**Background**

An industrial plant takes one low-voltage supply and splits it among feeders that must not all stop when one fails. It needs an indoor, metal-enclosed drawout breaker switchgear lineup. Electricians must be able to isolate and remove one breaker while the rest stay live. About 200 lineups are needed a year. It is a mid-priced industrial product: cost matters, after safety.

**Goals**

- Supply: 480 V, 60 Hz, three-wire, 4000 A, with 85 kA of fault current available.
- Eight breaker positions: five equipped for 800 A, three blanked.
- Each breaker moves between connected, test and disconnected with its door shut. Disconnected, it has at least 50 mm of air to the live contacts, which are covered.
- It then draws out far enough to be hoisted straight up, with any stored closing energy released (IEEE C37.20.1).
- Breakers close without control power: at most ten hand strokes, under 150 N.
- The plant runs on through a first earth fault, held below 10 A. Staff can see which feeder leaks and trace the fault.
- Supply metering, and a lockable faster-trip switch for each position.

**Constraints**

- At most 1900 mm wide, 2400 mm deep with doors shut and one breaker disconnected, 2900 mm high over the conduit stubs, and 3200 kg.
- Access from front and rear. Anchored to a flat floor and lifted from above.
- Supply cables enter from below, at the rear, on NEMA-drilled pads for twelve two-hole lugs a phase.
- Three feeders are cabled at delivery: two 150 mm² cables a phase, leaving upward in two trade size 2 conduits each.
- Indoor air, no fans, IP20. Conductors rise at most 65 K at full load.

## Design

**What the supply and the room demand**

1. **Load cases.** Five feeders of 800 A use the whole 4000 A. A full stack of four can draw 3200 A. A fault of 85 kA has a first peak of about 2.2 × 85 = 187 kA. Anything upstream of a feeder's protection must stand that.

2. **Two stacks of four cells, and a third section for metering and earthing.** Eight cells side by side would be 8 × 559 = 4470 mm wide, against 1900 allowed. Cable space beside each stack, 400 mm wide, would bring three sections to about 2480 mm. So the cables go behind: 947 mm for breakers, 356 for bus and 752 for cables. Cells repeat every 533.4 mm.

**Carrying 4000 A without fans**

3. **Copper.** Each phase of the main bus is two bars of 150 x 12 mm: 4000/3600 = 1.1 A/mm². Each stack has three risers of 100 x 20 mm: 3200/2000 = 1.6 A/mm². Feeder blades are 60 x 10 mm: 800/600 = 1.3 A/mm². Branches are brazed to the risers. The main joints are bolted, with spring washers and steel nut plates, because the full-width bars go in after the sections are joined.

4. **Holding the risers.** Neighbouring phases push with 0.866 × 2·10⁻⁷ × 187,000²/0.127 = 47.7 kN/m. Slotted combs and rear keepers leave at most 256 mm free. The bending stress at a notch is 47.7 × 256²/12 ÷ (88 × 20²/6) = 44 MPa. Copper softened by brazing yields at about 60 MPa, so the margin is small.

5. **Air path.** Air enters through the rear covers and the gaps round the doors, rises through slotted shelves and leaves by roof vents. Steel openings go round all three phases together, so that no steel ring closes round one phase and heats.

**Breaking 85 kA in an 800 A frame**

6. **A current-limiting fuse in each pole.** Without one, contacts and braids would meet the 187 kA peak. A 1250 A fuse should let about 45 kA through, an estimate to be confirmed. Forces go with the square, so they fall about 17 times. The price is a fuse to replace after a large fault, and its heat. One fuse blown alone would also leave motors running on two phases. The breaker must then open, but a blown-fuse trip isn't in the model yet.

7. **Arc chute.** Thirteen steel plates a pole make 14 short arcs: 14 × 30 = 420 V, against a phase peak of 277 × 1.41 = 392 V. The open contacts stand about 42 mm apart.

**Closing by hand at a fixed speed**

8. **Stored energy.** A lever that closes the contacts directly would close them only as fast as the operator pulls. A motor needs control power. Instead a handle ratchets a cam shaft round and stretches a spring. The spring pulls 15.9 N/mm × 86 mm = 1370 N and gives up about 52 J over a 56 mm throw. After closing, the shaft stands at 165°, so recharging takes (360 − 165)/30 = 6.5 teeth, or seven strokes.

9. **Trip at any moment.** The cam works through a toggle whose anchor is latched. Releasing the latch folds the toggle wherever the cam stands. Both latches, the trip and drive levers and the cam are 42CrMo4, a steel whose latching faces can be hardened.

**Moving the breaker past its own hazards**

10. **Racking by screw and crank.** A 4 mm pitch screw pulling the carriage directly would need 25 turns for 100 mm. Here the nut moves 60 mm, 15 turns, and swings two 78 mm cranks. Their pins work in fixed slots, which also lock the breaker in until it is disconnected. The right pin lifts the shutter against a spring. The socket presses the trip button before it reaches the screw's square.

11. **Telescopic rails.** The clusters must travel more than 514 mm beyond disconnected to clear the doors. A single 624 mm rail drawn out 550 mm would keep only 48 mm in its bracket. A middle rail gives 150 + 400 = 550 mm, with rollers at every stage.

12. **Discharge on the way out.** In the first 47 mm of rail travel a ramp lifts a lever. It releases the trip latch first and then the closing latch, so the spring runs down with the contacts open.

**Living with an earth fault**

13. **Resistance earthing.** A zigzag transformer makes a neutral, earthed through 55 Ω: 277/55 = 5.0 A. The resistor then gives off 5.0² × 55 = 1.4 kW, so it stands in the vented rear compartment. A contactor pulses the current for tracing: it shorts 15 Ω, and 277/40 = 6.9 A flows. These pulses heat the other 40 Ω alone, with 277 × 6.9 = 1.9 kW, and its share of the resistor's 2 kW rating is 2 × 40/55 = 1.45 kW. So the relay must be set to pulse for only one second in three. Between pulses the 40 Ω give off 5.0² × 40 = 1.0 kW, which makes (1.9 + 2 × 1.0)/3 = 1.3 kW on average. One sensor round each equipped feeder's three bars drives its leakage meter.

**Making it at 200 lineups, 1000 breakers a year**

- Frames and carriages: S235, laser cut, folded and welded. Doors and covers: 2 mm DC01. Dies would not pay at these numbers.
- Flat insulators: routed GPO-3 laminate. Chutes, hoods, crossbars and gas shields: moulded SMC with draft.
- Bus copper: flat bar, sawn, bent and drilled; the shouldered load bars are laser cut from plate. Pole studs: milled.
- 6000 contact clusters and 39,000 splitters a year: stamped.
- Cranks and stop disc: investment cast, because pin and arm are one piece.
- Cover, buttons and trip unit case: injection moulded in flame-retardant plastic.
- Bought: fuses, transformers, meters, relay, sensors, trip actuators, rollers, door latches, switches, duct and fasteners.

**Order of assembly**

1. Weld and coat the sections, then bolt them together.
2. Fit the earth bar, combs, risers with their brazed branches, keepers, stab plates and load bars.
3. Slide in the main bus, bolt its joints, then fit barriers and resistor.
4. Fit cable supports, ducts, roof, feeder lugs and control gear.
5. Build each breaker: carriage, racking gear, mechanism, poles, face.
6. Fit each equipped cell's shutter and its spring, then slide breaker, rails and brackets in as one unit and bolt the brackets from below.
7. Hang doors, finish the wiring, and close ends and rear.

**Check against the brief**

- 4000 A and 65 K rise: to be tested.
- 85 kA: to be tested. Fuse let-through and interruption are unproven. With two earth faults one pole can meet 679 V peak, above its arc voltage. It can't force that current down, but an AC arc goes out at current zero. There each gap between the plates regains roughly 100 V at once, a cautious handbook value: 14 × 100 = 1400 V, twice that peak. Each pole still needs a test alone at 480 V.
- Eight positions, five equipped: met. The rear walls of the blank cells are closed, so equipping one later is workshop work.
- Three positions with the door shut: met. Travel is 100 mm, with test 68 mm out.
- 50 mm isolation: met, 63 mm. The shutter covers the contacts. Its weight of 8.6 N alone could leave it hanging on dirty guides, so a spring pulls it shut, with 0.34 N/mm × 14.5 mm = 5 N at the end of its way. The spring pulls 138 mm beside the shutter's two screws, which stand 215 mm apart. At a friction of 0.3 they take 2 × 0.3 × 138/215 = 39% of the pull, so it doesn't jam. Stretching it adds under 2 J to the 15 turns of racking.
- Hoisting: missed under a disconnected breaker, met under connected ones. The clusters stand 36 mm before the doors. A disconnected breaker above blocks the lift, and racking it in to make room would undo its feeder's isolation. The rails must draw out past it, though it stands 100 mm further forward; their load and the hoist's reach have to be worked out again. The rails' strength under a drawn-out breaker is to be tested.
- Stored energy released: met by the ramp. A preload of 15.9 × 31 = 490 N stays in the spring, at the end of the crank's stroke, where it can't drive the contacts.
- Closing without control power, in at most ten strokes: met, seven. Under 150 N: to be tested, estimated at 120 N.
- Earth fault below 10 A: met for the resistor's current, 5.0 A steady. Tracing shorts part of the resistor. Less than 277/10 = 28 Ω in circuit would let 10 A pass, so the tap leaves 40 Ω, and the pulses reach 6.9 A. The plant's cables add their charging current at right angles: 5 A of it would make √(6.9² + 5.0²) = 8.5 A. It has to be measured on site, and must stay below the resistor's 5.0 A to keep overvoltages down. The buyer has yet to confirm that the supply has no other earth. Leakage display and tracing: met.
- Supply metering and eight lockable faster-trip switches: met.
- Width: met, 1719 mm over screw heads, of 1900. Depth: met, 2176 mm of 2400. Height: met, 2578 mm over the stubs and 2630 mm over the cable tails, of 2900. Mass: met, 2720 kg of 3200.
- Front and rear access, floor anchors: met. Lifting: two lugs and two threads for M20 eye bolts are provided; their strength is to be tested.
- Supply pads: met, six columns of holes used on both sides. Holding the supply cables against the 187 kA peak: missed. They need cross supports with cleats below the pads. The cleats, their spacing and their hold on the frame have to be worked out for that force.
- Three cabled feeders: met, with one conduit spare. The cabling is laid out for 400 A a feeder, not 800 A, so the trip units of these three leave the works set to 400 A. Whether that is enough for their loads is a question to the buyer, still open; 800 A would need more cables. The second stack's roof stays closed until its feeders are cabled; its conduit holes are then punched, with the lineup dead.
- No fans: met. IP20: missed as drawn. Vents are at most 12 mm wide, but the spare conduit and the nipple on the roof stand open, 52.5 mm wide against the 12.5 mm that IP20 keeps out. The six cabled conduits leave gaps of 15 mm beside their cables. The two need caps and the six need seals; then it is to be tested.
- Mid-priced: not costed.

**Not yet fit to energise or to hoist from**

The model that follows still has the short rails, loose supply cables, open roof conduits and no blown-fuse trip. All four hold up its release.

design.py (build123d, millimetres) builds the pieces and their assembly, and ends with product, the parts list, where each made piece names the folder of its shop programs. Its other words: bodies: what moves as one, the first standing still; joins: how the copies of a body hold; joints: a tree, each at 0 in the pose drawn; stops: copies that meet at the end of a range; loops: pins that close a linkage; couples: gears, screws, belts and cables; followers: pushed along until they touch; springs: their two ends; cables: drawn only; order: each copy with the way it comes from, and how far; show: about six seconds of the product at work; stands: false if it is held, hung or bolted down; mounted: what a wall, door or bench holds; yearly: how many are made in a year; spec: the ratings, loads, sizes and flows of such a product; drives: what moves each axis; tools: tool points with their payload; harnesses: wires and cables with their ends, holds and runs, cut to length. Part 1 of 7:

FILE: design.py
"""Low-voltage drawout switchgear, 480 V, 4000 A: two stacks of four breaker cells and one auxiliary section."""

from collections import defaultdict, namedtuple
from contextlib import contextmanager
from math import acos, asin, atan2, cos, degrees, dist, radians, sin, sqrt, tan

from build123d import *


# ---- Lineup: x from the first section's left side, y rearward from the door faces, z from the floor
SECTION_W = 558.8
HALF_W = SECTION_W / 2
WIDTH = 3 * SECTION_W
SECTION_X = [HALF_W + i * SECTION_W for i in range(3)]
HEIGHT = 2337
FRAME_H = 2330
MID_Z = FRAME_H / 2
FRONT_Y, BUS_Y, CABLE_Y, REAR_Y = 31, 947, 1303, 2055  # faces of the breaker, bus and cable modules
FRAME_T, COVER_T = 3, 2
INNER_W = SECTION_W - 2 * FRAME_T
ROOF_Z = FRAME_H + FRAME_T
POST_W = 30  # flanges of the side frames
POST_HOLE = 15  # from a frame's outer face
POST_X = HALF_W - POST_HOLE
TAP_6, CLEAR_6, CLEAR_8, CLEAR_10, CLEAR_12 = 6, 7, 9, 11, 13.5
TAP_4, CLEAR_4, TAP_3, CLEAR_3 = 4, 4.5, 3, 3.4
PITCH = {3: 0.5, 4: 0.7, 5: 0.8, 6: 1, 8: 1.25, 10: 1.5, 12: 1.75, 20: 2.5}  # ISO 261 coarse threads
SHOULDER_D, SHOULDER_THREAD = 8, 9  # the screws of the end sheets and the front come tight on the frame
TIE_W, TIE_H = 60, 40  # cross ties
TIE_Y = (72, 985, 2000)
TIE_SCREW_X, RAIL_SCREW_X = 235, 150
COVER_BOLT_Y, COVER_BOLT_Z = 60, (-622, -207, 207, 622)  # on the right end, about mid height
JOIN_Y, JOIN_Z = 90, (330, 860)  # bolts between sections, over and under mid height
REAR_JOIN_Y, REAR_JOIN_Z = 1990, (700,)
WINDOW_RIM, WINDOW_H = 65, 1480  # one opening round all three main bars, so that no steel ring closes round a phase
ANCHOR_D, ANCHOR_X, ANCHOR_Y = 18, 200, (160, 1900)
CABLE_ENTRY = (-200, 200, 1420, 1840)  # opening in the floor
EYE_Y, EYE_THREAD, EYE_BLOCK, EYE_BLOCK_H = 1850, 20, 40, 120  # blocks under the roof take the rear eye bolts
BARRIER_SCREW_Z = (-900, 0, 900)  # about mid height

# ---- End sheets and rear covers
END_DEPTH = 27
END_SCREW_Z = (-1058, -343, 343, 1058)  # about mid height
END_SCREW_IN, END_SCREW_FRONT = 38, 43
EDGE_SCREW_Z, EDGE_SCREW_Y = 1109, (372, 1700)
REAR_COVER_H = MID_Z - 2
REAR_SCREW_Z = 450  # about a cover's middle

# ---- Roof
VENT_Y0, VENT_Y1, VENT_H = 203, 762, 100
VENT_HOLE, VENT_PITCH, VENT_COUNT = (24, 12), (33.1, 19.5), (13, 3)
VENT_FIELD = (474.5, 51)  # middle of the holes: y, height over the roof
LID_Y, LID_W, LID_D, LID_H = 1072, 530, 175, 51
LID_LEG_W, LID_LEG_Y = 12, 38
VENT_SLOT, VENT_SLOT_PITCH = 10, 20  # too narrow for a finger, IP20
HOIST_TUBE, HOIST_WALL = 60, 3
TRACK_X0, TRACK_X1, TRACK_Y, TRACK_W, TRACK_H, TRACK_SLANT = 46, 1640, 46, 12, 22, 30
STOP_Y, STOP_D, STOP_H = 38, 30, 40
REAR_RAIL_Y, REAR_RAIL_H, REAR_RAIL_LIP = 765, 148, 40
REAR_RAIL_SCREW_Y = 790
LUG_Y, LUG_L, LUG_H, LUG_T = 92, 95, 60, 8
LUG_ROOT = 140  # welded inside the side frame
CONDUIT_D, CONDUIT_BORE, CONDUIT_H, NIPPLE_H = 60.3, 52.5, 222, 40
CONDUIT_X, CONDUIT_Y = (140, 250, 355), (1435, 1580, 1725)
CONDUITS = [(x, y) for x in CONDUIT_X[:2] for y in CONDUIT_Y] + [(CONDUIT_X[2], CONDUIT_Y[1])]
NIPPLE = (50, 1925)

# ---- Front
CELL_PITCH = 533.4
DOOR_W, DOOR_H, DOOR_D = 554, 486, 20
TALL_DOOR_H = DOOR_H + CELL_PITCH
STRIP_H = 40
GAP = (CELL_PITCH - DOOR_H - STRIP_H) / 2
STRIP_Z = [MID_Z + k * CELL_PITCH for k in range(-2, 3)]  # the lowest is only a hinge, behind the kick plate
CELL_Z = dict(zip("DCBA", (z + STRIP_H / 2 + GAP for z in STRIP_Z)))  # lower edges of the doors
KICK_H = CELL_Z["D"] - GAP
FASCIA_Z = STRIP_Z[4] + STRIP_H / 2 + GAP
FASCIA_H = HEIGHT - FASCIA_Z
KICK_SCREW_Z, FASCIA_SCREW_Z = 56, 2296
HINGE_X, HINGE_Y, HINGE_PIN_D, HINGE_H, HINGE_W = 260, 10, 6, 47, 22
HINGE_HOLE, HINGE_PLAY = HINGE_PIN_D + 0.4, 2  # a door stands on its lower bracket and has this play under the upper one
DOOR_STOP_H, DOOR_STOP_D = 40, FRONT_Y - 0.4  # at each latch the flange reaches to the post
DOOR_SWING, END_DOOR_SWING = 130, 205
LATCH_X, LATCH_SPREAD, LATCH_HOLE = -223, 255, 19.2
OPENING_W, OPENING_H, OPENING_Z = 320, 391, 224  # its middle over the door's lower edge
TRIM_SLOT_X, TRIM_SLOT_Z, TRIM_NOTCH = 153, (-127, 135), (110, 6)
BLANK_W, BLANK_H = 336, 408
BLANK_SCREWS = [(x, z) for x in (-157, 157) for z in (-194, 194)]
PLATE_T = 1.5  # nameplates: width, height, screws
STRIP_PLATE = (97, 32, [(-43, 0), (43, 0)])
DEVICE_PLATE = (70, 18, [(-30, 0), (30, 0)])
RATING_PLATE = (168, 82, [(x, z) for x in (-78, 78) for z in (-34, 34)])
GUIDE_PLATE = (178, 156, [(x, z) for x in (-83, 83) for z in (-71, 71)])
STRIP_PLATE_X, SWITCH_X, SWITCH_HOLE = -196, 195, 16.2

# ---- Instruments: x from the middle of their door, z from the floor
METERS = [(x, 1586 + 105 * k) for k in range(4) for x in (-56, 60)]
METER_W, METER_H, METER_HOLE = 79, 66, 56
POWER_METER, POWER_METER_SIZE, POWER_METER_CUT = (10, 1445), (185, 107), (170, 92)
TEST_BLOCKS, TEST_BLOCK_SIZE, TEST_BLOCK_CUT = [(-87, 1284), (107, 1284)], (120, 70), (100, 50)
RATING_AT = (6, 2145)
UPPER_PLATES = [(x, z + 43) for x, z in METERS] + [(POWER_METER[0], 1516)] + [(x, z + 45) for x, z in TEST_BLOCKS]
AMMETER, AMMETER_SIZE, AMMETER_HOLE = (-56, 927), 88, 70
RELAY, RELAY_SIZE, RELAY_CUT, RELAY_SCREW_X = (48, 927), (86, 88), (58, 70), 36
GUIDE_AT = (2, 774)
LOWER_PLATES = [(AMMETER[0], 981), (RELAY[0], 981)]
GREEN_LAMP, RED_LAMP, SELECTOR = (-126, 827), (130, 827), (2, 653)
PUSH_BUTTONS = [(-126, 725), (130, 725)]
PILOT_HOLE, LEGEND_T = 30.5, 1

# ---- Cell: x from its middle, y from the door face, z from the door's lower edge
BREAKERS = ("1A", "1B", "1C", "2A", "2B")
RACKED_OUT, PADLOCKED = "1B", "2B"
SHELF_Z, SHELF_Y, WALL_Y = 10, 38, 640
POLE_PITCH = 127
POLE_X = (-POLE_PITCH, 0, POLE_PITCH)
LOAD_Z, LINE_Z = 130, 290
STAB_MID = (LOAD_Z + LINE_Z) / 2
STABS = [(x, z) for z in (LOAD_Z, LINE_Z) for x in POLE_X]
STAB_T, STAB_H, STAB_Y = 10, 60, 577
STAB_SLOT = (STAB_H + 8.2, STAB_T + 0.3)  # its round ends hold the corners of the bar
STAB_PLATE_W, STAB_PLATE_H, STAB_PLATE_T = 384, 350, 20
STAB_SCREWS = [(x, STAB_MID + z) for x in (-160, 160) for z in (-160, 160)]
HOOD_Y, HOOD_W, HOOD_H, HOOD_T = STAB_Y - 8, 376, 290, 5
HOOD_D = WALL_Y - STAB_PLATE_T - HOOD_Y
SHUTTER_T, SHUTTER_LIFT, SHUTTER_LAP, PORT_W, PORT_H = 6, 88, 4, 36, 68
SHUTTER_FRONT, SHUTTER_STUDS = HOOD_Y - 0.1 - SHUTTER_T, [(POLE_PITCH / 2, z) for z in (120, 335)]
SHUTTER_PIVOT, SHUTTER_LEVER_T, SHUTTER_LEVER_H, SHUTTER_TONGUE = (60, 118), 3, 24, 12
TONGUE_X, TONGUE_RISE, TONGUE_JOGGLE = 215, 20, (435, 470)  # the lever's end steps up over the rail, and inward before the wire duct
EAR_SLOT_W, EAR_SLOT_Z, EAR_RIM = 9, (86, 157), 11  # the shutter's ear is a fork, and the tongue at its lowest still lies between the prongs
SHUTTER_GUIDE_R, SHUTTER_SWING = 120, (-4, 11)  # a second shoulder screw, in a curved slot, guides the lever sideways and ends its swing
SHUTTER_REACH = HOOD_Y + 26 - SHUTTER_PIVOT[0]
SHUTTER_Y, SHUTTER_EYE, SHUTTER_EYE_D = SHUTTER_FRONT + SHUTTER_T / 2, (202, EAR_SLOT_Z[0] + 6), 4  # a spring from the ear's inner prong to the shelf pulls the shutter down
RAIL_X, RAIL_T, RAIL_H, RAIL_Z, RAIL_Y0, RAIL_Y1 = 220, 12, 50, 47, 12, 636
TRIM_Y, TRIM_EAR_Z, TRIM_EAR_H, TRIM_EAR_D = COVER_T + 0.2, 51, 32, 28
RAIL_ROLLER_Y, RAIL_ROLLER_D, ROLLER_STUD, RAIL_TRAVEL = (56, 216), 19, 7.5, 400
MIDDLE_X, MIDDLE_T, MIDDLE_ROLLER_Y, MIDDLE_TRAVEL = RAIL_X + RAIL_T + 0.2, 8, (240, 520), 150  # drawn right out, the clusters stand 36 before the doors
BRACKET_X, BRACKET_T, BRACKET_END = MIDDLE_X + MIDDLE_T + 0.2, 5, MIDDLE_ROLLER_Y[1] + 25
BRACKET_BOLT_X, BRACKET_BOLT_Y = 220, (76, 470)
SHUTTER_LEVER_X = BRACKET_X - 0.2 - SHUTTER_LEVER_T
SHOE_X, SECONDARY_X, SHOE_Y, SHOE_SCREW_Y, SHOE_H = -170, 120, 320, 345, 8
SHOE_W, SHOE_RAMP, SHOE_TOE = 40, 30, 4  # the ramp in degrees
SECONDARY_Y, SECONDARY_CUT = 400, (70, 20)
SHIELDED = ("1A", "1B", "2A")  # cells that have a breaker under them
SHIELD_X, SHIELD_W, SHIELD_H, SHIELD_T, SHIELD_LUG_T, SHIELD_LEAN = (70, 255), 50, 48, 3, 4, 5  # the open end leans, in degrees, where the mould's halves shut
SHIELD_SCREWS = [(175, SECONDARY_Y + s * (SHIELD_W / 2 + 10)) for s in (-1, 1)]

# ---- Bus
RISER_X, RISER_T, RISER_Y, RISER_W, RISER_Z0, RISER_Z1 = 50, 20, 790, 100, 150, 2090  # x from its pole
STAB_LAP, RISER_NOTCH = 80, 12  # stabs and connectors are silver brazed on the risers, whose notches hang on the combs
RUNBACK_H = 80
COMB_Z, COMB_T, COMB_Y = [z + LOAD_Z - RUNBACK_H / 2 for z in CELL_Z.values()], 25, 675
COMB_TIES = [(235, 730), (235, 905)]
KEEPER_Z = [z + 342 for z in CELL_Z.values()]
KEEPER_Y, KEEPER_W, KEEPER_EAR = RISER_Y + 20, 488, 35
SUPPORT_W, SUPPORT_T, BARRIER_H, BARRIER_T = 546, 22, 2260, 12
BARRIER_Y = CABLE_Y + FRAME_T
SENSOR_Y, GROUND_SENSOR_Y = 1245, 1000  # current transformers and ground sensors, in the bus compartment
BRACE_Y, BRACE_SIZE = 1070, (340, 150)
MAIN_Y, MAIN_H, MAIN_T, MAIN_X0, MAIN_X1 = 1100, 150, 12, 5, 1600
MAIN_Z = [CELL_Z[row] + 440 for row in "BCD"]
MAIN_LAP_X, MAIN_BOLTS = -115, [(x, z) for x in (-85, -25) for z in (-40, 40)]  # x from the pole
BACKING_SIZE, BACKING_T, BUS_BOLT_L, BUS_WASHER, SOCKET_HOLE = (96, 116), 12, 60, (29, 3), 28
CONNECTOR_T = 15
STAB_BEND_R, CONNECTOR_BEND_R, PAD_BEND_R, STAB_NOSE = 15, 24, 32, 3
MAIN_SUPPORT_Z = (-760, 760)  # screws, about mid height
NEMA_HOLE, NEMA_PITCH = 14.3, 44.45  # NEMA CC 1 terminal pads
RUNBACK_Z = [z + LOAD_Z for z in CELL_Z.values()]
RUNBACK_END, PAD_END, PAD_T, PAD_COLUMNS = 1410, 1700, 20, 6  # twelve two-hole lugs a phase, back to back
GROUND_W, GROUND_T, GROUND_Y, GROUND_Z = 80, 6, TIE_Y[2] - 25, FRAME_T + TIE_H
GROUND_BOLT_Y, GROUND_RISER_Y, EARTH_TERMINAL_X = GROUND_Y - 23, WALL_Y + 15, SECTION_X[2] + 200  # its terminals overhang the ties
FEEDERS, FEEDER_LANES = ("1A", "1B", "1C"), (0, 50)  # the cables of two conduits cross in lanes, this far behind them
FEEDER_SPREAD, FEEDER_TAIL = 12, 75  # each cable's place in its conduit, and how far it stands out
CABLE_SUPPORT_Z, CABLE_SUPPORT_H, CABLE_SUPPORT_D = {"1A": (1945,), "1B": (1750,), "1C": (1150, 1750)}, 60, 32
CABLE_SUPPORT_T, CABLE_SUPPORT_SCREWS = 5, [(22, -10), (22, 10)]
PALM_W, PALM_T, BARREL_D, BARREL_L, LUG_BOLT_L = 32, 6, 24, 55, 45  # of a feeder's lugs
FEEDER_X, FEEDER_Y, FEEDER_D = (STAB_T + BARREL_D) / 2, (RUNBACK_END + BARREL_L + 60, *CONDUIT_Y[1:]), 17.5  # where the cables rise; x from their pole
CLEAT_W, CLEAT_D, CLEAT_BOLTS = 350, 36, [(-80, 0), (80, 0)]  # behind the limiters a phase pulls with 2.8 kN/m at most
CABLE_SUPPORTS = [(cell, y + FEEDER_D / 2, z) for cell, y in zip(FEEDERS, FEEDER_Y) for z in CABLE_SUPPORT_Z[cell]]

# ---- Auxiliary equipment: x from the section's middle, z from the floor
ROW = 100  # wires run this far over and under each rail
DIN_RAIL_L, DIN_RAIL_D, DIN_RAIL_Z, DIN_SCREW_X = 400, 7.5, (1000, STRIP_Z[3] + ROW), 187.5
TRANSFORMERS = {"Voltage transformer": (230, 150, 150), "Control transformer": (160, 150, 170), "Grounding transformer": (420, 240, 380), "Grounding resistor": (400, 200, 620)}
AUXILIARIES = [("Voltage transformer", "B", -130, 470), ("Control transformer", "B", 80, 470), ("Grounding transformer", "D", 0, 220)]
STRIP_TOP = 16  # a transformer's terminal strip
RESISTOR_Y, RESISTOR_Z, RESISTOR_VENT, RESISTOR_STRIP_Z = 1915, 1650, 180, 50
RAIL_DEVICES = {"Fuse holder": (54, 80, 60, 3), "Pulsing contactor": (45, 80, 90, 3), "Terminal block": (100, 56, 42, 16), "Power supply": (36, 90, 58, 3)}  # width, height, depth, poles
COIL_TERMINAL, COIL_TERMINAL_AT = (12, 14, 10), (15, -14)  # the contactor's A1 above and A2 below: size, and x, y from its foot
RAIL_GEAR = {  # tag: piece, rail, x
    "F1": ("Fuse holder", 0, -140), "F2": ("Fuse holder", 0, -70), "K1": ("Pulsing contactor", 0, 5), "X1": ("Terminal block", 0, 100),
    "X2": ("Terminal block", 1, -120), "G1": ("Power supply", 1, -10), "F3": ("Fuse holder", 1, 100),
}

# ---- Wire ways: x from the section's middle
DUCT, DUCT_D, DUCT_WALL, DUCT_L, TOP_DUCT_L, DUCT_WINDOW = 40, 80, 1.5, 2000, 1000, 30
DUCT_X, DUCT_Y, TOP_DUCT_Z = 254, WALL_Y - 20, 2290  # where the wires lie in the ducts
DUCT_Z = TOP_DUCT_Z - DUCT / 2 - DUCT_L
TOP_DUCT_X, DROP_X = SECTION_X[0] + DUCT_X - DUCT, -70  # the cells' wires drop from it to the upper rail
TRANSFORMER_ROW_Z, SHELF_ROW_Z = 1490, STRIP_Z[2] + 65
ROWS = [z + s * ROW for z in DIN_RAIL_Z for s in (-1, 1)] + [TRANSFORMER_ROW_Z]
ROW_TIE_X, ROW_BUNDLE_R, SIDE_TIE_Y = (174, 60, DROP_X), (9, 7.5, 7), (470, 295, 120)
LOOM_X, LOOM_TIE_Y, LOOM_BAR_W, LOOM_BAR_H, LOOM_BAR_FOOT = 205, {"3D": (470, 150), "3B": (440, 120)}, 16, 14, 20
LOOM_BARS = {"3D": ("Short loom bar", 600, 990), "3B": ("Long loom bar", 1270, 1920)}  # from, to
EARTH_SCREW_Z = 50  # from a loom bar's foot
BRIDGE, GROMMET_D, GROMMET_BORE, GROMMET_X = 14, 20, 12, -215  # a cable tie goes through two holes this far apart
GROMMET_Z = [z + ROW + 40 for z in DIN_RAIL_Z] + [DIN_RAIL_Z[1] + ROW + 100]  # bus taps, current transformers, resistor
EARTH_LEAD_Z, FRAME_MOUNT_Y = 85, (800, 1125, 1450, 1750)  # adhesive tie mounts lead wires along the side frames
TAP_TIE_Y, CURRENT_TIE_Y, SUPPORT_TOP_Z = 1035, 1215, 1860
LEAD_HOLE_D, LEAD_HOLE_X = 12, 205
HARNESS_HOLE, HARNESS_HOLE_D = (-122, 160), 16  # in the breaker's front plate
HARNESS_NOTCH = [(-8, 0), (8, 0), (7, -16, 5), (-7, -16, 5)]  # in the trip unit's rim
PLATE_TIE, CARRIAGE_TIES, STRINGER_TIE_X, STRINGER_TIE_Y = (-100, 210), [(170, 130), (320, 130)], [x - 14 for x in POLE_X], 26

# ---- Breaker face, in the cell's frame with the breaker connected: x0, x1, z0, z1
FACE_Y, FACE_W, FACE_H, FACE_WALL = -10, 276, 370, 3
TRIP_RECESS = (-122, -14, 252, 390)
DISPLAY_WINDOW, BATTERY_WINDOW, PLUG_WINDOW = (-109, -67, 259, 363), (-61, -23, 314, 370), (-59, -29, 258, 280)
KEY_BLANK, KEY_BLANK_D = (35, 304), 25
FLAG_X, FLAG_Z, FLAG_WINDOW = (-48, -9, 30), 197, (25, 19)
TRIP_X, CLOSE_X, BUTTON_Z, BUTTON_SIZE, BUTTON_STROKE = FLAG_X[0], FLAG_X[2], 138, (26, 22), 7.5
BUTTON_Y, BUTTON_CAP, BUTTON_WALL, STEM_T = FACE_Y - 2, 21, 2.5, 4.2
SLEEVE_END = BUTTON_Y + BUTTON_CAP - 0.2  # the caps run in sleeves of the escutcheon
TRIP_STROKE, TRIP_BLADE_Z, TRIP_FIN_X = 17, 101, -1.4
WING_END, WING_Z = 41, (153.5, 157.5)  # of the close button
HASP_POCKET, HASP_Z, HASP_W, HASP_PULL = (-125, -74, 121, 149), 134, 46, 14
SHACKLE_W, SHACKLE_H, SHACKLE_Y, PADLOCK_H = 26, 29.6, HASP_PULL - 3.3, 55
HASP_X = (HASP_POCKET[0] + HASP_POCKET[1]) / 2
HASP_ARM_Y, HASP_TURN = 60, 4  # its arm, and the degrees by which that holds the trip latch off
RACK_RECESS, RACK_RECESS_D, RACK_RIBS = (-127, 78, 47, 117), 14, (-124, 53, 50, 96)
HANDLE_SLOT = (97, 131, 105, 402)
LABEL_RECESS, FACE_SEAM_Z, SEAL_HOLE_Z = (0, 76, 243, 267), 102, 245

# ---- Breaker carriage and racking gear, points as (y, z)
PLATE_Y, CARRIAGE_X, SIDE_T, CARRIAGE_Z0, CARRIAGE_Z1 = 110, 200, 4, 26, 420
PLATE_BACK = PLATE_Y + FRAME_T
EAR_T, EAR_HOLE, FACE_SCREWS = 2.5, 5, [(s * 150, OPENING_Z + t * 130) for s in (-1, 1) for t in (-1, 1)]
ROLLER_Y, ROLLER_D = (150, 440), 30
ROLLER_Z = RAIL_Z + RAIL_H / 2 + ROLLER_D / 2
STRINGER_Y, LEAF_Y, LEAF_T, LEAF_SET, PLUG_Y = 352, 20, 3, 1, 55  # the leaf is bent a degree further than it sits: 80 N on the shoe
RACK_X, RACK_Z, RACK_D, RACK_PITCH = -60, 88, 16, 4  # Tr 16 x 4
RACK_SQUARE, RACK_SQUARE_L, RACK_JOURNAL = 12.6, 20, 11  # takes a 1/2 in socket
RACK_NOSE = PLATE_Y - BUTTON_Y - BUTTON_CAP - 6  # a socket has pressed the trip button by 6 when it meets the square; 3.7 trips
COLLAR_L, RACK_NUT_D, RACK_NUT_L, TRUNNION_D, TRUNNION_L, TRUNNION_THREAD = 13, 25, 41.4, 12, 12, 11
FORK_T, GUIDE_X, GUIDE_T, THRUST_LUG_Z = 5, 27, 5, 62  # the guides' inner faces, from the screw
RACK_SHAFT, RACK_SHAFT_D = (290, 58), 20
CRANK_R, CRANK_IN, CRANK_SWING, CRANK_PIN_D = 78, 110, 90, 16
CRANK_PIN_Y = RACK_SHAFT[0] + CRANK_R * cos(radians(CRANK_IN))
RACK_TRAVEL = CRANK_R * (cos(radians(CRANK_IN - CRANK_SWING)) - cos(radians(CRANK_IN)))
NUT_TRAVEL = 2 * (RACK_Z - RACK_SHAFT[1]) * tan(radians(CRANK_SWING / 2))
NUT_Y = RACK_SHAFT[0] - NUT_TRAVEL / 2
RACK_THREAD = (NUT_Y - PLATE_Y - 18, STRINGER_Y - PLATE_Y - 1)
POSITION_CAM_R, POSITION_CAM_E = 28, 12
TEST_SWING, LOBE_R, TOE_REACH, TOE_AT, TOE_R = 52, 60, 53.3, 64, 4  # between connected and test, a lobe of the fork lifts the trip latch's toe

# ---- Poles
BASE_Y, BASE_T, BASE_Z0, BASE_Z1 = 450, 20, 70, 400
BASE_SCREW_Z, TENON_Z, TENON_H = 235, (135, 355), 30  # the bolts hold both tenons in the sides' notches
STUD_T, STUD_EAR, STUD_EAR_H, STUD_R, RUNNER_H = 16, 6, 42, 4.2, 75
STUD_PROUD, SENSOR_T = 1, 28  # the cluster is clamped on the stud alone, clear of the base
LIMITER_W, LIMITER_L, LIMITER_BOSS = 60, 51, (30, 2)  # a fuse before each pole cuts a fault of 85 kA off at about 45 kA peak
LIMITER_STUD, LIMITER_TAP, LIMITER_SCREW_L, CLUSTER_SCREW_L = 15, 12, 16, 20
CLUSTER_T, CLUSTER_L, CLUSTER_FINGERS, CLUSTER_SLIT, CLUSTER_WASHER = 3, 80, 5, 3, (18, 2)
CLUSTER_SET = 1.7
ARM_PIVOT, ARM_OPEN, ROCK = (396, LOAD_Z), 18, 8  # degrees of the crossbar, and of the fingers in it: a gap of 42 at the tips, and 6 of wipe
ARM_W, ARM_T, ARM_BACK, ARM_FOOT, ARM_TOP = 14, 22, 12, 43, 208  # a finger, closed, from the pole shaft
FINGER_X = (-ARM_W / 2 - 0.1, ARM_W / 2 + 0.1)
ROCKER = (ARM_BACK - ARM_T / 2, 114)  # the fingers' own pivot: a fault current pushes their tails and the braids forward, and so the tips shut
TIP_T, TIP_W, TIP_H, FINGER_TIP_H = 3, 26, 14, 56
CONTACT_Y = ARM_PIVOT[0] + ARM_BACK + 2 * TIP_T
HORN_Z, HORN_R, HORN_GAP = 43, 6, 2  # the arcing contact, over the main one
HEEL_R, BRAID_D = 15, 7  # four copper ropes of 30 mm2 roll in a U from each finger to the load stud, five diameters in radius
BRAID_ARM_Z, BRAID_STUD_Z = 51, 91  # the middles of their ends: from the pole shaft, and in the cell
CROSSBAR_Y, CROSSBAR_Z0, CROSSBAR_Z1, CROSSBAR_L, CROSSBAR_WALL = -54, 60, 148, 2 * POLE_PITCH + 54, 8  # closed, from the pole shaft
CROSSBAR_BACK = ROCKER[0] - ARM_T / 2 / cos(radians(ROCK)) - (ROCKER[1] - CROSSBAR_Z0) * tan(radians(ROCK))  # its lower edge stops the fingers' tails
CROSSBAR_LEG_X, CROSSBAR_LEG_T, CROSSBAR_KNEE = 19.8, 12, [(CROSSBAR_Y, CROSSBAR_Z0 - (CROSSBAR_BACK - CROSSBAR_Y) * tan(radians(1))), (-14, -HEEL_R)]
CONTACT_SPRING_Z, CONTACT_POCKET = ROCKER[1] + 16, 26
DRIVE_LUG, DRIVE_LUG_R, DRIVE_LUG_W = (CROSSBAR_Y - 13, 95), 13, 15
FLAG_NOSE, FLAG_NOSE_R, FLAG_NOSE_X, FLAG_NOSE_W = (CROSSBAR_Y - 26, CROSSBAR_Z0 + 7), 5, -51.5, 22
OPENING_SPRING_X, OPENING_SEAT_AT, OPENING_POCKET = -POLE_PITCH / 2, (-9, 80), (34, 5)
CHUTE_Y, CHUTE_Z0, CHUTE_W, CHUTE_WALL, CHUTE_RIB = 316, LOAD_Z + CROSSBAR_Z1 + 2, 60, 6, 2
CHUTE_BOLTS = [(s * POLE_PITCH / 2, BASE_T / 2) for s in (-1, 1)]
SPLITTER_Y, SPLITTER_Z, SPLITTER_T, SPLITTER_PITCH, SPLITTERS = 331, 326, 2, 7.5, 13  # 14 part arcs of 30 V, against a peak of 392 V a pole
SPLITTER_W, SPLITTER_H, SPLITTER_L = CHUTE_W + 3, BASE_Z1 + CHUTE_WALL - SPLITTER_Z - 0.6, (SPLITTERS - 1) * SPLITTER_PITCH + SPLITTER_T
SPLITTER_SEATS, SPLITTER_PLAY = [(x, SPLITTER_Y + SPLITTER_T / 2 + k * SPLITTER_PITCH) for x in POLE_X for k in range(SPLITTERS)], 0.3
BAFFLE_T, BAFFLE_SLOT = 12, (90, 6)

# ---- Operating mechanism, drawn open and charged
CHEEK_L, CHEEK_R, CHEEK_T, CHEEK_Z = -80, 83, 5, 124  # the mechanism's plates: inner faces, thickness, lower edge
CHEEK_SCREWS = [(CHEEK_R + 24, z) for z in (240, 370)]
BUFFER, BUFFER_STUD, BUFFER_X, BUFFER_Z, BUFFER_TAB = (25, 15), 10, 19, 120, 33  # two rubber buffers take the opening stroke's 10 J in about 4.5
CAM_SHAFT, CAM_HEX, END_SQUARE, SQUARE_R, JOURNAL_D, BUSH_D = (200, 165), 19, 12, 0.8, 16, 20
LATCH_PIVOT, TRIP_PIVOT, SPRING_ANCHOR = (142, 200), (284, 282), (200, 385)
TRIP_PLANE, LATCH_FACE_Y = -37, LATCH_PIVOT[0] - 12  # the plane of trip latch and trip lever; where buttons and actuator meet the latches
HOOK_R, HOOK_LAP, LEDGE_R, HOOK_PLAY = 80, 3, 70, 0.8  # the trip lever's tail lies between hook and ledge; closed, it bears on the hook with 95 N
LINK_T, LEVER_T, DRIVE_T, KNEE_D, PIVOT_D, LUG_SCREW = 6, 8, 12, 26, 10, (12, 16)
LINK_X = TRIP_PLANE + LEVER_T / 2 + 0.1  # the latch link's left face
DRIVE_X = LINK_X + LINK_T + 0.1 + DRIVE_T  # the drive lever's right face
TRIP_PIN, DRIVE_EAR = (244, 278), (0, 21)  # the latch link's two ends: on the trip lever, and from the roller
TRIP_SWING = 43  # degrees until the trip lever meets the spring anchor; at 34 the contacts are fully open
CAM_HIGH, KNEE_AT = 54, 32  # closed, the roller stands on the cam's dwell at this angle, 7 over the toggle's straight line
CAM_RISE, CAM_SPARE, CLOSED = 138, 5, 165  # degrees of the shaft: the end of the rise; dwell left when it is charged again; at rest after closing
LATCH_SPRING_Z, RESET_EYES, RESET_EYE = 240, [(143, 230), (215, 305)], 5
WHEEL_T, TIGHT, SLIP, SHAFT_HEAD = 10, 0.04, 0.1, (17, 1.2)
JOURNAL_L, JOURNAL_PLAY, BUSH_FLANGE = CHEEK_T + 3.1, 0.08, (26, 2)
SPRING_CRANK_R, SPRING_CRANK_AT, CLOSING_SPRING_X = 28, -102, -122
SPRING_PIN_D, SPRING_PIN_L, ANCHOR_PIN_D, ANCHOR_REACH, HOOK_GROOVE = 16, 36, 12, 46, (7, 1)
RATCHET_TEETH, RATCHET_TIP, RATCHET_ROOT, DRIVE_TOOTH, HOLD_TOOTH, HOLD_PAWL_L = 12, 44, 39, 138, 48, 45
RATCHET_HOOK = 1.2  # degrees that each tip overhangs its root, so that the load draws the pawls in
PAWL_SPARE, OVERRUN = 8, 7  # degrees that the drive pawl falls back behind a tooth's root; that the spring turns the wheel on past its last click
PAWL_TAIL, PAWL_TAIL_R, PAWL_LEAF_T, PAWL_LEAF_SET = (166, 232), 4, 0.6, 4  # a leaf, bent four degrees further than it sits, lifts the holding pawl's tail
HANDLE_X = HANDLE_SLOT[0] + 2
PAWL_X, RATCHET_X = HANDLE_X - 0.1 - LINK_T, CHEEK_R + CHEEK_T + 1
STOP_DISC_R, STOP_DISC_E, STOP_PIN_R, STOP_PIN_D, STOP_HUB_L = 38, 4, 30, 8, 19
HANDLE_PIVOT, HANDLE_W, HANDLE_HUB_R, HANDLE_SWING, HANDLE_EYE_X = (30, 147), 30, 40, 60, 20
LATCH_PIN_END, LEVER_SHAFT_D, ANCHOR_BAR_D = 8, 12, 16
HANDLE_BORE, HOOK_HOLE, PIVOT_HOLE, LEVER_BORE = 12.1, 3, PIVOT_D + 0.1, LEVER_SHAFT_D - 0.1  # for bright bar and shoulder screws as they come; the levers are pressed on a knurl
PAWL_PIN_R, PAWL_PIN_AT, HANDLE_BRACKET_T = 30, -105, 10
FLAG_T, FLAG_SPAN = 2, 24  # each flag straddles the latch pin on two legs, this far apart
FLAG_PLANE = [x + 15.5 for x in FLAG_X]
RESET_LEVER_X = TRIP_PLANE - LINK_T - 0.2
ACTUATOR_X, ACTUATOR_Z = TRIP_PLANE - LINK_T / 2, 166  # the plunger's head stands before both trip latch and reset lever
ACTUATOR_STROKE, OVERTRAVEL, RESET_PRESS = 4, 2.5, 1  # the plunger is sprung beyond its seat, and an open breaker presses it so far
DISCHARGE_X, DISCHARGE_T, DISCHARGE_FOOT, DISCHARGE_FOOT_R = -25, 5, (237, SHELF_Z + 7.5), 5  # IEEE C37.20.1: no breaker leaves or enters its cell charged
DISCHARGE_PIN_D, DISCHARGE_LAG = 6, 0.6  # the pin meets the close latch so much later than the trip latch: the contacts stay open
DISCHARGE_PIN = (LATCH_FACE_Y - DISCHARGE_PIN_D / 2 - 0.2, 111)
RAMP_Y, RAMP_W, RAMP_H, RAMP_TOE = (SHELF_Y + 7, 105, 114, 134), 12, 14, 2  # on the shelf: front toe, crest from and to, rear toe
DISCHARGE_TRAVEL = 47  # of the rails, until the foot stands on the crest
TRIP_UNIT, TRIP_UNIT_Y, TRIP_WALL = (-118, -18, 255, 385), 2, 2.5
ROUND_KEYS, SQUARE_KEYS = [(-94, 269), (-76, 269)], [(-97, 288), (-85, 288), (-73, 288)]
KEYPAD_LEGS = [(-102, 278.5), (-85, 262.5), (-68, 278.5)]
TRIP_SCREWS = [(-68, 244), (-68, 396)]
BOARD, BOARD_R, BOARD_Y, BOARD_T, KEY_SWITCH_H = (-114, -22, 259, 381), 3, 12, 1.6, 5
BOARD_POSTS, PEG_D = [(x, z) for x in (-109.5, -26.5) for z in (264, 376)] + [(-61.5, 284)], 3
PEG_HEAD, KEY_GAP, BOARD_PLUG = (5, 1), 0.2, (-42, 270)
TRIP_PLUG_NETS = ("SA1", "SB1", "SC1", "+12V", "MAINT", "SA2", "SB2", "SC2", "TRIP", "0V")
DISPLAY, BATTERY_AT = (-104, -74, 301, 360), (-44, 346)


# ---- Plane geometry
def polar(centre, radius, angle):
    return centre[0] + radius * cos(radians(angle)), centre[1] + radius * sin(radians(angle))


def bearing(a, b):
    return degrees(atan2(b[1] - a[1], b[0] - a[0]))


def swung(pivot, point, angle):
    """Where a lever's own point lies when the lever stands at this angle."""
    return polar(pivot, dist((0, 0), point), bearing((0, 0), point) + angle)


def seen_from(pivot, points):
    """Points of the cell as a lever's own."""
    return [(p[0] - pivot[0], p[1] - pivot[1], *p[2:]) for p in points]


def turned_about(pivot, point, angle):
    return polar(pivot, dist(pivot, point), bearing(pivot, point) + angle)


def meet(a, from_a, b, from_b):
    """The point at these distances from a and b, to the left of the way from a to b."""
    apart = dist(a, b)
    return polar(a, from_a, bearing(a, b) + degrees(acos((from_a**2 + apart**2 - from_b**2) / (2 * from_a * apart))))


KNEE_CLOSED, LUG_CLOSED, LUG_OPEN = polar(CAM_SHAFT, CAM_HIGH + KNEE_D / 2, KNEE_AT), swung(ARM_PIVOT, DRIVE_LUG, 0), swung(ARM_PIVOT, DRIVE_LUG, ARM_OPEN)
DRIVE_L, EAR_CLOSED = dist(KNEE_CLOSED, LUG_CLOSED), swung(KNEE_CLOSED, DRIVE_EAR, bearing(KNEE_CLOSED, LUG_CLOSED))
LATCH_LINK = dist(TRIP_PIN, EAR_CLOSED)
EAR_OPEN = meet(LUG_OPEN, dist(EAR_CLOSED, LUG_CLOSED), TRIP_PIN, LATCH_LINK)
DRIVE_AT = bearing(EAR_OPEN, LUG_OPEN) - bearing(DRIVE_EAR, (DRIVE_L, 0))
KNEE_OPEN = polar(LUG_OPEN, -DRIVE_L, DRIVE_AT)
CAM_LOW = dist(CAM_SHAFT, KNEE_OPEN) - KNEE_D / 2 - 0.6
CAM_TOP, RISE_FROM, RISE_TO = KNEE_AT + CAM_RISE, CAM_LOW + KNEE_D / 2, CAM_HIGH + KNEE_D / 2
CAM_OFFSET = (RISE_TO**2 - RISE_FROM**2) / (2 * (RISE_TO - RISE_FROM * cos(radians(CAM_TOP - bearing(CAM_SHAFT, KNEE_OPEN)))))
PAWL_PIN = polar(HANDLE_PIVOT, PAWL_PIN_R, PAWL_PIN_AT)
PAWL_TIP = polar(CAM_SHAFT, RATCHET_ROOT - 1.7, DRIVE_TOOTH + OVERRUN + PAWL_SPARE - 1.5)  # where the flanks of its round nose meet
HOLD_TIP = polar(CAM_SHAFT, RATCHET_ROOT + 0.1, HOLD_TOOTH + OVERRUN)
HOLD_PIVOT = polar(HOLD_TIP, HOLD_PAWL_L, HOLD_TOOTH + OVERRUN + 70)
SPRING_PIN = polar(CAM_SHAFT, SPRING_CRANK_R, SPRING_CRANK_AT)
OPENING_SEAT = swung(ARM_PIVOT, OPENING_SEAT_AT, ARM_OPEN)
BUFFER_SEAT = swung(ARM_PIVOT, (CROSSBAR_Y - BUFFER[1], BUFFER_Z), ARM_OPEN)
FLAG_SLOPE, FLAG_SLOPE_CLOSED = (bearing(LATCH_PIVOT, p) - degrees(asin(FLAG_NOSE_R / dist(LATCH_PIVOT, p))) for p in (swung(ARM_PIVOT, FLAG_NOSE, a) for a in (ARM_OPEN, 0)))
HANDLE_HOOK = (HANDLE_PIVOT[0] + 6, HANDLE_PIVOT[1] + 58)

# ---- Springs
Coil = namedtuple("Coil", "outer wire turns free fitted")
CLOSING_SLOPE = bearing(SPRING_ANCHOR, SPRING_PIN)  # an extension spring ends in the middle of the wire of its loops
CLOSING_ENDS = polar(SPRING_ANCHOR, -ANCHOR_PIN_D / 2 - 2.45, CLOSING_SLOPE), polar(SPRING_PIN, SPRING_PIN_D / 2 + 2.45, CLOSING_SLOPE)
RESET_ENDS = [polar(eye, s * 0.6, bearing(*RESET_EYES)) for eye, s in zip(RESET_EYES, (1, -1))]
HELD_RESET_ENDS = turned_about(LATCH_PIVOT, RESET_ENDS[0], HASP_TURN), RESET_ENDS[1]
PAWL_LEAF_Z = PAWL_TAIL[1] - PAWL_TAIL_R - PAWL_LEAF_T / 2
CONTACT_ENDS = (CROSSBAR_Y + CROSSBAR_WALL, CONTACT_SPRING_Z), (CROSSBAR_BACK + (CONTACT_SPRING_Z - 12 - CROSSBAR_Z0) * tan(radians(ROCK)), CONTACT_SPRING_Z)
HANDLE_ENDS = (PLATE_BACK + 1.9, HANDLE_HOOK[1]), (HANDLE_HOOK[0] + 4.9, HANDLE_HOOK[1])
SHUTTER_ENDS = (SHUTTER_Y, SHUTTER_EYE[1] - 0.45), (SHUTTER_Y, SHELF_Z - FRAME_T - 1.9)  # with the shutter down
CLOSING_SPRING = Coil(48, 6.5, 16, 180, dist(*CLOSING_ENDS))  # 1370 N charged, 52 J
OPENING_SPRING = Coil(32, 3.5, 10, 126, BASE_Y + OPENING_POCKET[1] - OPENING_SEAT[0])  # 220 N open, 380 N closed
CONTACT_SPRING = Coil(24, 4, 5, 49, dist(*CONTACT_ENDS))  # 850 N closed: 290 N on the two tips
LATCH_SPRING = Coil(9, 0.9, 6, 22, LATCH_FACE_Y - PLATE_BACK)
RESET_SPRING = Coil(18, 1.6, 22, 68, dist(*RESET_ENDS))  # 24 N: it draws the trip lever down and the trip latch over it
HELD_RESET_SPRING = RESET_SPRING._replace(fitted=dist(*HELD_RESET_ENDS))  # the same, in the padlocked breaker
HANDLE_SPRING = Coil(15, 1.3, 26, 64, dist(*HANDLE_ENDS))
SHUTTER_SPRING = Coil(15, 1.3, 32, 72, dist(*SHUTTER_ENDS))  # 5 N shut, 34 N at the top of its lift


# ---- Sketch planes and features that many pieces share
UP = (Align.CENTER, Align.CENTER, Align.MIN)
DOWN = (Align.CENTER, Align.CENTER, Align.MAX)
CUT = Mode.SUBTRACT


def side(x=0):
    """Sketch in (y, z); extrudes to the right."""
    return Plane.YZ.offset(x)


def front(y=0):
    """Sketch in (x, z); extrudes toward the operator."""
    return Plane.XZ.offset(-y)


def level(z=0):
    """Sketch in (x, y); extrudes upward."""
    return Plane.XY.offset(z)


def contour(points, mode=Mode.ADD):
    """A closed outline; a third number rounds that corner."""
    corners = [p[:2] for p in points]
    area = sum(a[0] * b[1] - a[1] * b[0] for a, b in zip(corners, corners[1:] + corners[:1]))
    face = Face(Wire.make_polygon(corners if area > 0 else corners[::-1]))
    for u, v, radius in (p for p in points if len(p) == 3):
        face = face.fillet_2d(radius, [face.vertices().sort_by_distance((u, v, 0))[0]])
    add(face, mode=mode)


def folded(points, t, radius=None):
    """The section of sheet of thickness t, bent along this centre line; the inside radius is t unless given."""
    radius = radius or t
    ways = [bearing(a, b) for a, b in zip(points, points[1:])]
    left, right = [], []
    for point, before, after in zip(points, ways[:1] + ways, ways + ways[-1:]):
        turn = (after - before + 180) % 360 - 180
        for edge, hand in ((left, 1), (right, -1)):
            corner = polar(point, t / 2 / cos(radians(turn / 2)), before + turn / 2 + 90 * hand)
            edge.append((*corner, radius if turn * hand > 0 else radius + t) if turn else corner)
    contour(left + right[::-1])


def channel(width, depth, t):
    """A U section, its back on the sketch's first axis; a negative depth opens it the other way."""
    u, v = (width - t) / 2, t / 2 if depth > 0 else -t / 2
    folded([(-u, depth), (-u, v), (u, v), (u, depth)], t)


def tray(plane, width, length, depth, t):
    """A sheet on this plane with four flanges along its normal, the corners relieved."""
    for across, along, size, run in ((plane.x_dir, -plane.y_dir, width, length), (plane.y_dir, plane.x_dir, length, width)):
        with BuildSketch(Plane(plane.origin, across, along)) as section:
            channel(size, depth, t)
        extrude(section.sketch, amount=run / 2 - 2 * t - 0.5, both=True)


def discs(d, points, mode=Mode.ADD):
    with Locations(*points):
        Circle(d / 2, mode=mode)


def holes(d, points):
    discs(d, points, CUT)


def panes(w, h, points, radius=0, mode=Mode.ADD):
    with Locations(*points):
        RectangleRounded(w, h, radius, mode=mode) if radius else Rectangle(w, h, mode=mode)


def span(u0, u1, v0, v1, radius=0, mode=Mode.ADD):
    panes(u1 - u0, v1 - v0, [((u0 + u1) / 2, (v0 + v1) / 2)], radius, mode)


def drill(plane, d, points, depth):
    """Holes from this plane, along its normal or (negative depth) against it."""
    with BuildSketch(plane) as pattern:
        discs(d, points)
    extrude(pattern.sketch, amount=depth, mode=CUT)


def bridges(plane, points, across, depth):
    """Pairs of holes for cable ties or the loops of springs, side by side along the sketch's first (0) or second (1) axis."""
    drill(plane, CLEAR_6, [polar(p, s * BRIDGE / 2, 90 * across) for p in points for s in (-1, 1)], depth)


def turned(*steps, start=0):
    """Diameters and lengths, one after the other along z."""
    for d, length in steps:
        with Locations((0, 0, start)):
            Cylinder(d / 2, length, align=UP)
        start += length


def hexagon(across, mode=Mode.ADD):
    RegularPolygon(across / 2, 6, major_radius=False, mode=mode)


def square_end(across, z, length):
    """Four flats on a shaft along z."""
    with BuildSketch(level(z)) as flats:
        Circle(across)
        Rectangle(across, across, mode=CUT)
    extrude(flats.sketch, amount=length, mode=CUT)


def other_hand(piece):
    with BuildPart() as part:
        add(piece.mirror(Plane.YZ))
    return part.part


def make_spring(coil):
    """A coil spring at its fitted length; one that pulls has a loop at each end."""
    loop = (coil.outer - coil.wire) * (coil.free < coil.fitted)
    with BuildPart() as part:
        turned((coil.outer, coil.fitted - 1.5 * loop), start=0.75 * loop)
        Hole(coil.outer / 2 - coil.wire)
        if loop:
            with Locations(Plane.XZ), Locations((0, loop / 2), (0, coil.fitted - loop / 2)):
                Torus(loop / 2, coil.wire / 2)
            Box(2 * coil.outer, 2 * coil.outer, coil.fitted, align=UP, mode=Mode.INTERSECT)
    return part.part


ORIGIN = [(0, 0)]


# ---- Standard parts
FLANGE_HEADS = {6: (1, 10, 6.6, 14.2), 8: (1.25, 13, 8.1, 18), 10: (1.5, 15, 9.2, 22.3), 12: (1.75, 16, 11.5, 26.6)}  # DIN 6921: pitch, flats, height, flange
PAN_HEADS = {3: (0.5, 5.6, 2.4), 4: (0.7, 8, 3.1), 6: (1, 12, 4.6)}  # pitch, head, height


def make_flange_bolt(d, length):
    _, flats, height, flange = FLANGE_HEADS[d]
    with BuildPart() as part:
        turned((d, length), (flange, d / 5), start=-length)
        with BuildSketch():
            hexagon(flats)
        extrude(amount=height)
    return part.part


def make_flange_nut():
    with BuildPart() as part:  # M12, DIN 6923
        turned((26, 2.4))
        with BuildSketch():
            hexagon(18)
        extrude(amount=12)
        Hole(6)
    return part.part


def make_bus_bolt(length):
    """M12 with a captive conical spring washer, drawn flat."""
    with BuildPart() as part:
        turned((12, length - BUS_WASHER[1]), BUS_WASHER, start=BUS_WASHER[1] - length)
        with BuildSketch(level(BUS_WASHER[1])):
            hexagon(18)
        extrude(amount=7.5)
    return part.part

def make_pan_screw(d, length, slotted=False):
    _, head, height = PAN_HEADS[d]
    with BuildPart() as part:
        turned((d, length), (head, height), start=-length)
        chamfer(part.edges().sort_by(Axis.Z)[-1], height * 0.4)
        with Locations((0, 0, height)):
            for angle in (0,) if slotted else (0, 90):
                Box(head if slotted else head / 2, d / 4, height, rotation=(0, 0, angle), mode=CUT)
    return part.part


def make_shoulder_screw(d, length, thread, thread_l, head, head_h):
    """The shoulder's end bears on z = 0."""
    with BuildPart() as part:
        turned((thread, thread_l), (d, length), (head, head_h), start=-thread_l)
        with BuildSketch(level(length + head_h)):
            hexagon(d / 2)
        extrude(amount=-0.7 * head_h, mode=CUT)
    return part.part


def make_end_screw():
    with BuildPart() as part:
        add(make_flange_bolt(6, END_DEPTH + SHOULDER_THREAD))
        turned((SHOULDER_D, END_DEPTH), start=-END_DEPTH)
    return part.part


def make_front_screw():
    with BuildPart() as part:
        add(make_pan_screw(6, FRONT_Y + SHOULDER_THREAD, slotted=True))
        turned((SHOULDER_D, FRONT_Y), start=-FRONT_Y)
    return part.part


def make_hinge_pin():
    with BuildPart() as part:
        turned((HINGE_PIN_D, 12), (10.5, 3.6), start=-12)
        fillet(part.edges().sort_by(Axis.Z)[-1], 3)
    return part.part


# ---- Section frames
def end_screws(y0, y1):
    """Where the end sheet of the module from y0 to y1 is screwed: y, and z about mid height."""
    columns = (y0 + END_SCREW_IN if y0 > FRONT_Y else END_SCREW_FRONT, y1 - END_SCREW_IN)
    return [(y, z) for y in columns for z in END_SCREW_Z] + [(y, s * EDGE_SCREW_Z) for y in EDGE_SCREW_Y if y0 < y < y1 for s in (-1, 1)]


def either_way_up(u, heights):
    """A side frame serves left and, upside down, right: its holes stand both ways about mid height."""
    return [(u, z) for z in sorted({round(s * (z - MID_Z), 1) for z in heights for s in (-1, 1)})]


def from_y(y0, points):
    return [(y - y0, z) for y, z in points]


def side_frame(y0, y1):
    """An upright channel with its flanges turned inward, and the tapped holes of the end sheet."""
    edge = FRAME_T / 2
    with BuildSketch() as section:
        folded([(POST_W, edge), (edge, edge), (edge, y1 - y0 - edge), (POST_W, y1 - y0 - edge)], FRAME_T)
    extrude(section.sketch, amount=MID_Z, both=True)
    drill(side(), TAP_6, from_y(y0, end_screws(y0, y1)), FRAME_T)


def join_holes(y, heights):
    """The neighbour's frame stands upside down, so each clearance hole faces a tapped one."""
    drill(side(), CLEAR_6, [(y, z) for z in heights], FRAME_T)
    drill(side(), TAP_6, [(y, -z) for z in heights], FRAME_T)


def make_cell_side_frame():
    with BuildPart() as part:
        side_frame(FRONT_Y, BUS_Y)
        join_holes(JOIN_Y - FRONT_Y, JOIN_Z)
        drill(side(), TAP_6, [(COVER_BOLT_Y - FRONT_Y, z) for z in COVER_BOLT_Z], FRAME_T)
        with BuildSketch(side()):  # for the top duct
            panes(DUCT_D + 2, DUCT + 2, either_way_up(WALL_Y - DUCT_D / 2 - FRONT_Y, [TOP_DUCT_Z]), 1)
        extrude(amount=FRAME_T, mode=CUT)
        bridges(side(), [(y - FRONT_Y, z - MID_Z) for y in SIDE_TIE_Y for z in STRIP_Z], 1, FRAME_T)
        drill(front(), TAP_6, either_way_up(POST_HOLE, STRIP_Z[1:] + [KICK_SCREW_Z, FASCIA_SCREW_Z]), -FRAME_T)
        drill(front(BUS_Y - FRONT_Y), CLEAR_8, either_way_up(POST_HOLE, COMB_Z + KEEPER_Z), FRAME_T)
    return part.part


MAIN_SUPPORT_SCREWS = [(y, z) for y in (BUS_Y + END_SCREW_IN + 15, CABLE_Y - END_SCREW_IN - 15) for z in MAIN_SUPPORT_Z]


def make_bus_side_frame():
    depth = CABLE_Y - BUS_Y
    with BuildPart() as part:
        side_frame(BUS_Y, CABLE_Y)
        with BuildSketch(side()):
            panes(depth - 2 * WINDOW_RIM, WINDOW_H, [(depth / 2, 0)], 10)
            discs(TAP_6, from_y(BUS_Y, MAIN_SUPPORT_SCREWS))
        extrude(amount=FRAME_T, mode=CUT)
        drill(front(), CLEAR_8, either_way_up(POST_HOLE, COMB_Z + KEEPER_Z), -FRAME_T)
        drill(front(depth), TAP_6, [(POST_HOLE, z) for z in BARRIER_SCREW_Z], FRAME_T)
    return part.part


def make_cable_side_frame():
    depth = REAR_Y - CABLE_Y
    with BuildPart() as part:
        side_frame(CABLE_Y, REAR_Y)
        join_holes(REAR_JOIN_Y - CABLE_Y, REAR_JOIN_Z)
        drill(side(), TAP_6, [p for _, y, z in CABLE_SUPPORTS for u, v in CABLE_SUPPORT_SCREWS for p in either_way_up(y + u - CABLE_Y, [z + v])], FRAME_T)
        with BuildSketch(side()):
            panes(GROUND_W + 6, GROUND_T + 6, either_way_up(GROUND_Y - CABLE_Y, [GROUND_Z + GROUND_T / 2 + 2]), 2)
        extrude(amount=FRAME_T, mode=CUT)
        drill(front(), CLEAR_6, [(POST_HOLE, z) for z in BARRIER_SCREW_Z], -FRAME_T)
        drill(front(depth), TAP_6, either_way_up(POST_HOLE, [MID_Z / 2 - REAR_SCREW_Z, MID_Z / 2 + REAR_SCREW_Z]), FRAME_T)
    return part.part


def make_floor_plate():
    with BuildPart() as part:
        with BuildSketch():
            span(-INNER_W / 2, INNER_W / 2, SHELF_Y, REAR_Y - 7)
            panes(2 * POST_W, 14, [(s * INNER_W / 2, y) for s in (-1, 1) for y in (BUS_Y, CABLE_Y)], mode=CUT)
            holes(ANCHOR_D, [(s * ANCHOR_X, y) for s in (-1, 1) for y in ANCHOR_Y])
            span(*CABLE_ENTRY, 20, CUT)
        extrude(amount=FRAME_T)
    return part.part


def make_cross_tie():
    with BuildPart() as part:
        tray(Plane((0, 0, 0), (1, 0, 0), (0, 0, -1)), INNER_W, TIE_W, TIE_H, FRAME_T)
        drill(level(), TAP_6, [(-TIE_SCREW_X, 0), (TIE_SCREW_X, 0)], -FRAME_T)
        drill(level(), CLEAR_6, [(-RAIL_SCREW_X, 0), (RAIL_SCREW_X, 0)], -FRAME_T)
    return part.part


def shelf_pan():
    tray(Plane((0, (SHELF_Y + WALL_Y) / 2, 0), (1, 0, 0), (0, 0, -1)), INNER_W, WALL_Y - SHELF_Y, 20, FRAME_T)
    with BuildSketch() as corner:  # for the wire duct
        contour([(DUCT_X - DUCT / 2 - 2, WALL_Y), (DUCT_X - DUCT / 2 - 2, WALL_Y - DUCT_D - 2, 3), (HALF_W, WALL_Y - DUCT_D - 2), (HALF_W, WALL_Y)])
    extrude(corner.sketch, amount=-20, mode=CUT)


def make_cell_shelf():
    with BuildPart() as part:
        shelf_pan()
        with BuildSketch():
            with Locations((0, 560)), GridLocations(30, 0, 13, 1):
                SlotOverall(80, 10, rotation=90)
            discs(CLEAR_6, [(SHOE_X, SHOE_SCREW_Y)])
            discs(CLEAR_8, [(s * BRACKET_BOLT_X, y) for s in (-1, 1) for y in BRACKET_BOLT_Y])
            panes(*SECONDARY_CUT, [(SECONDARY_X, SECONDARY_Y)])
            discs(TAP_6, SHIELD_SCREWS)
        extrude(amount=-FRAME_T, mode=CUT)
        bridges(level(), [(SHUTTER_EYE[0], SHUTTER_Y)], 1, -FRAME_T)  # for the shutter's spring
    return part.part


def foot_screws(name, x=0, y=0):
    return [(x, y + s * (TRANSFORMERS[name][1] / 2 + 12)) for s in (-1, 1)]
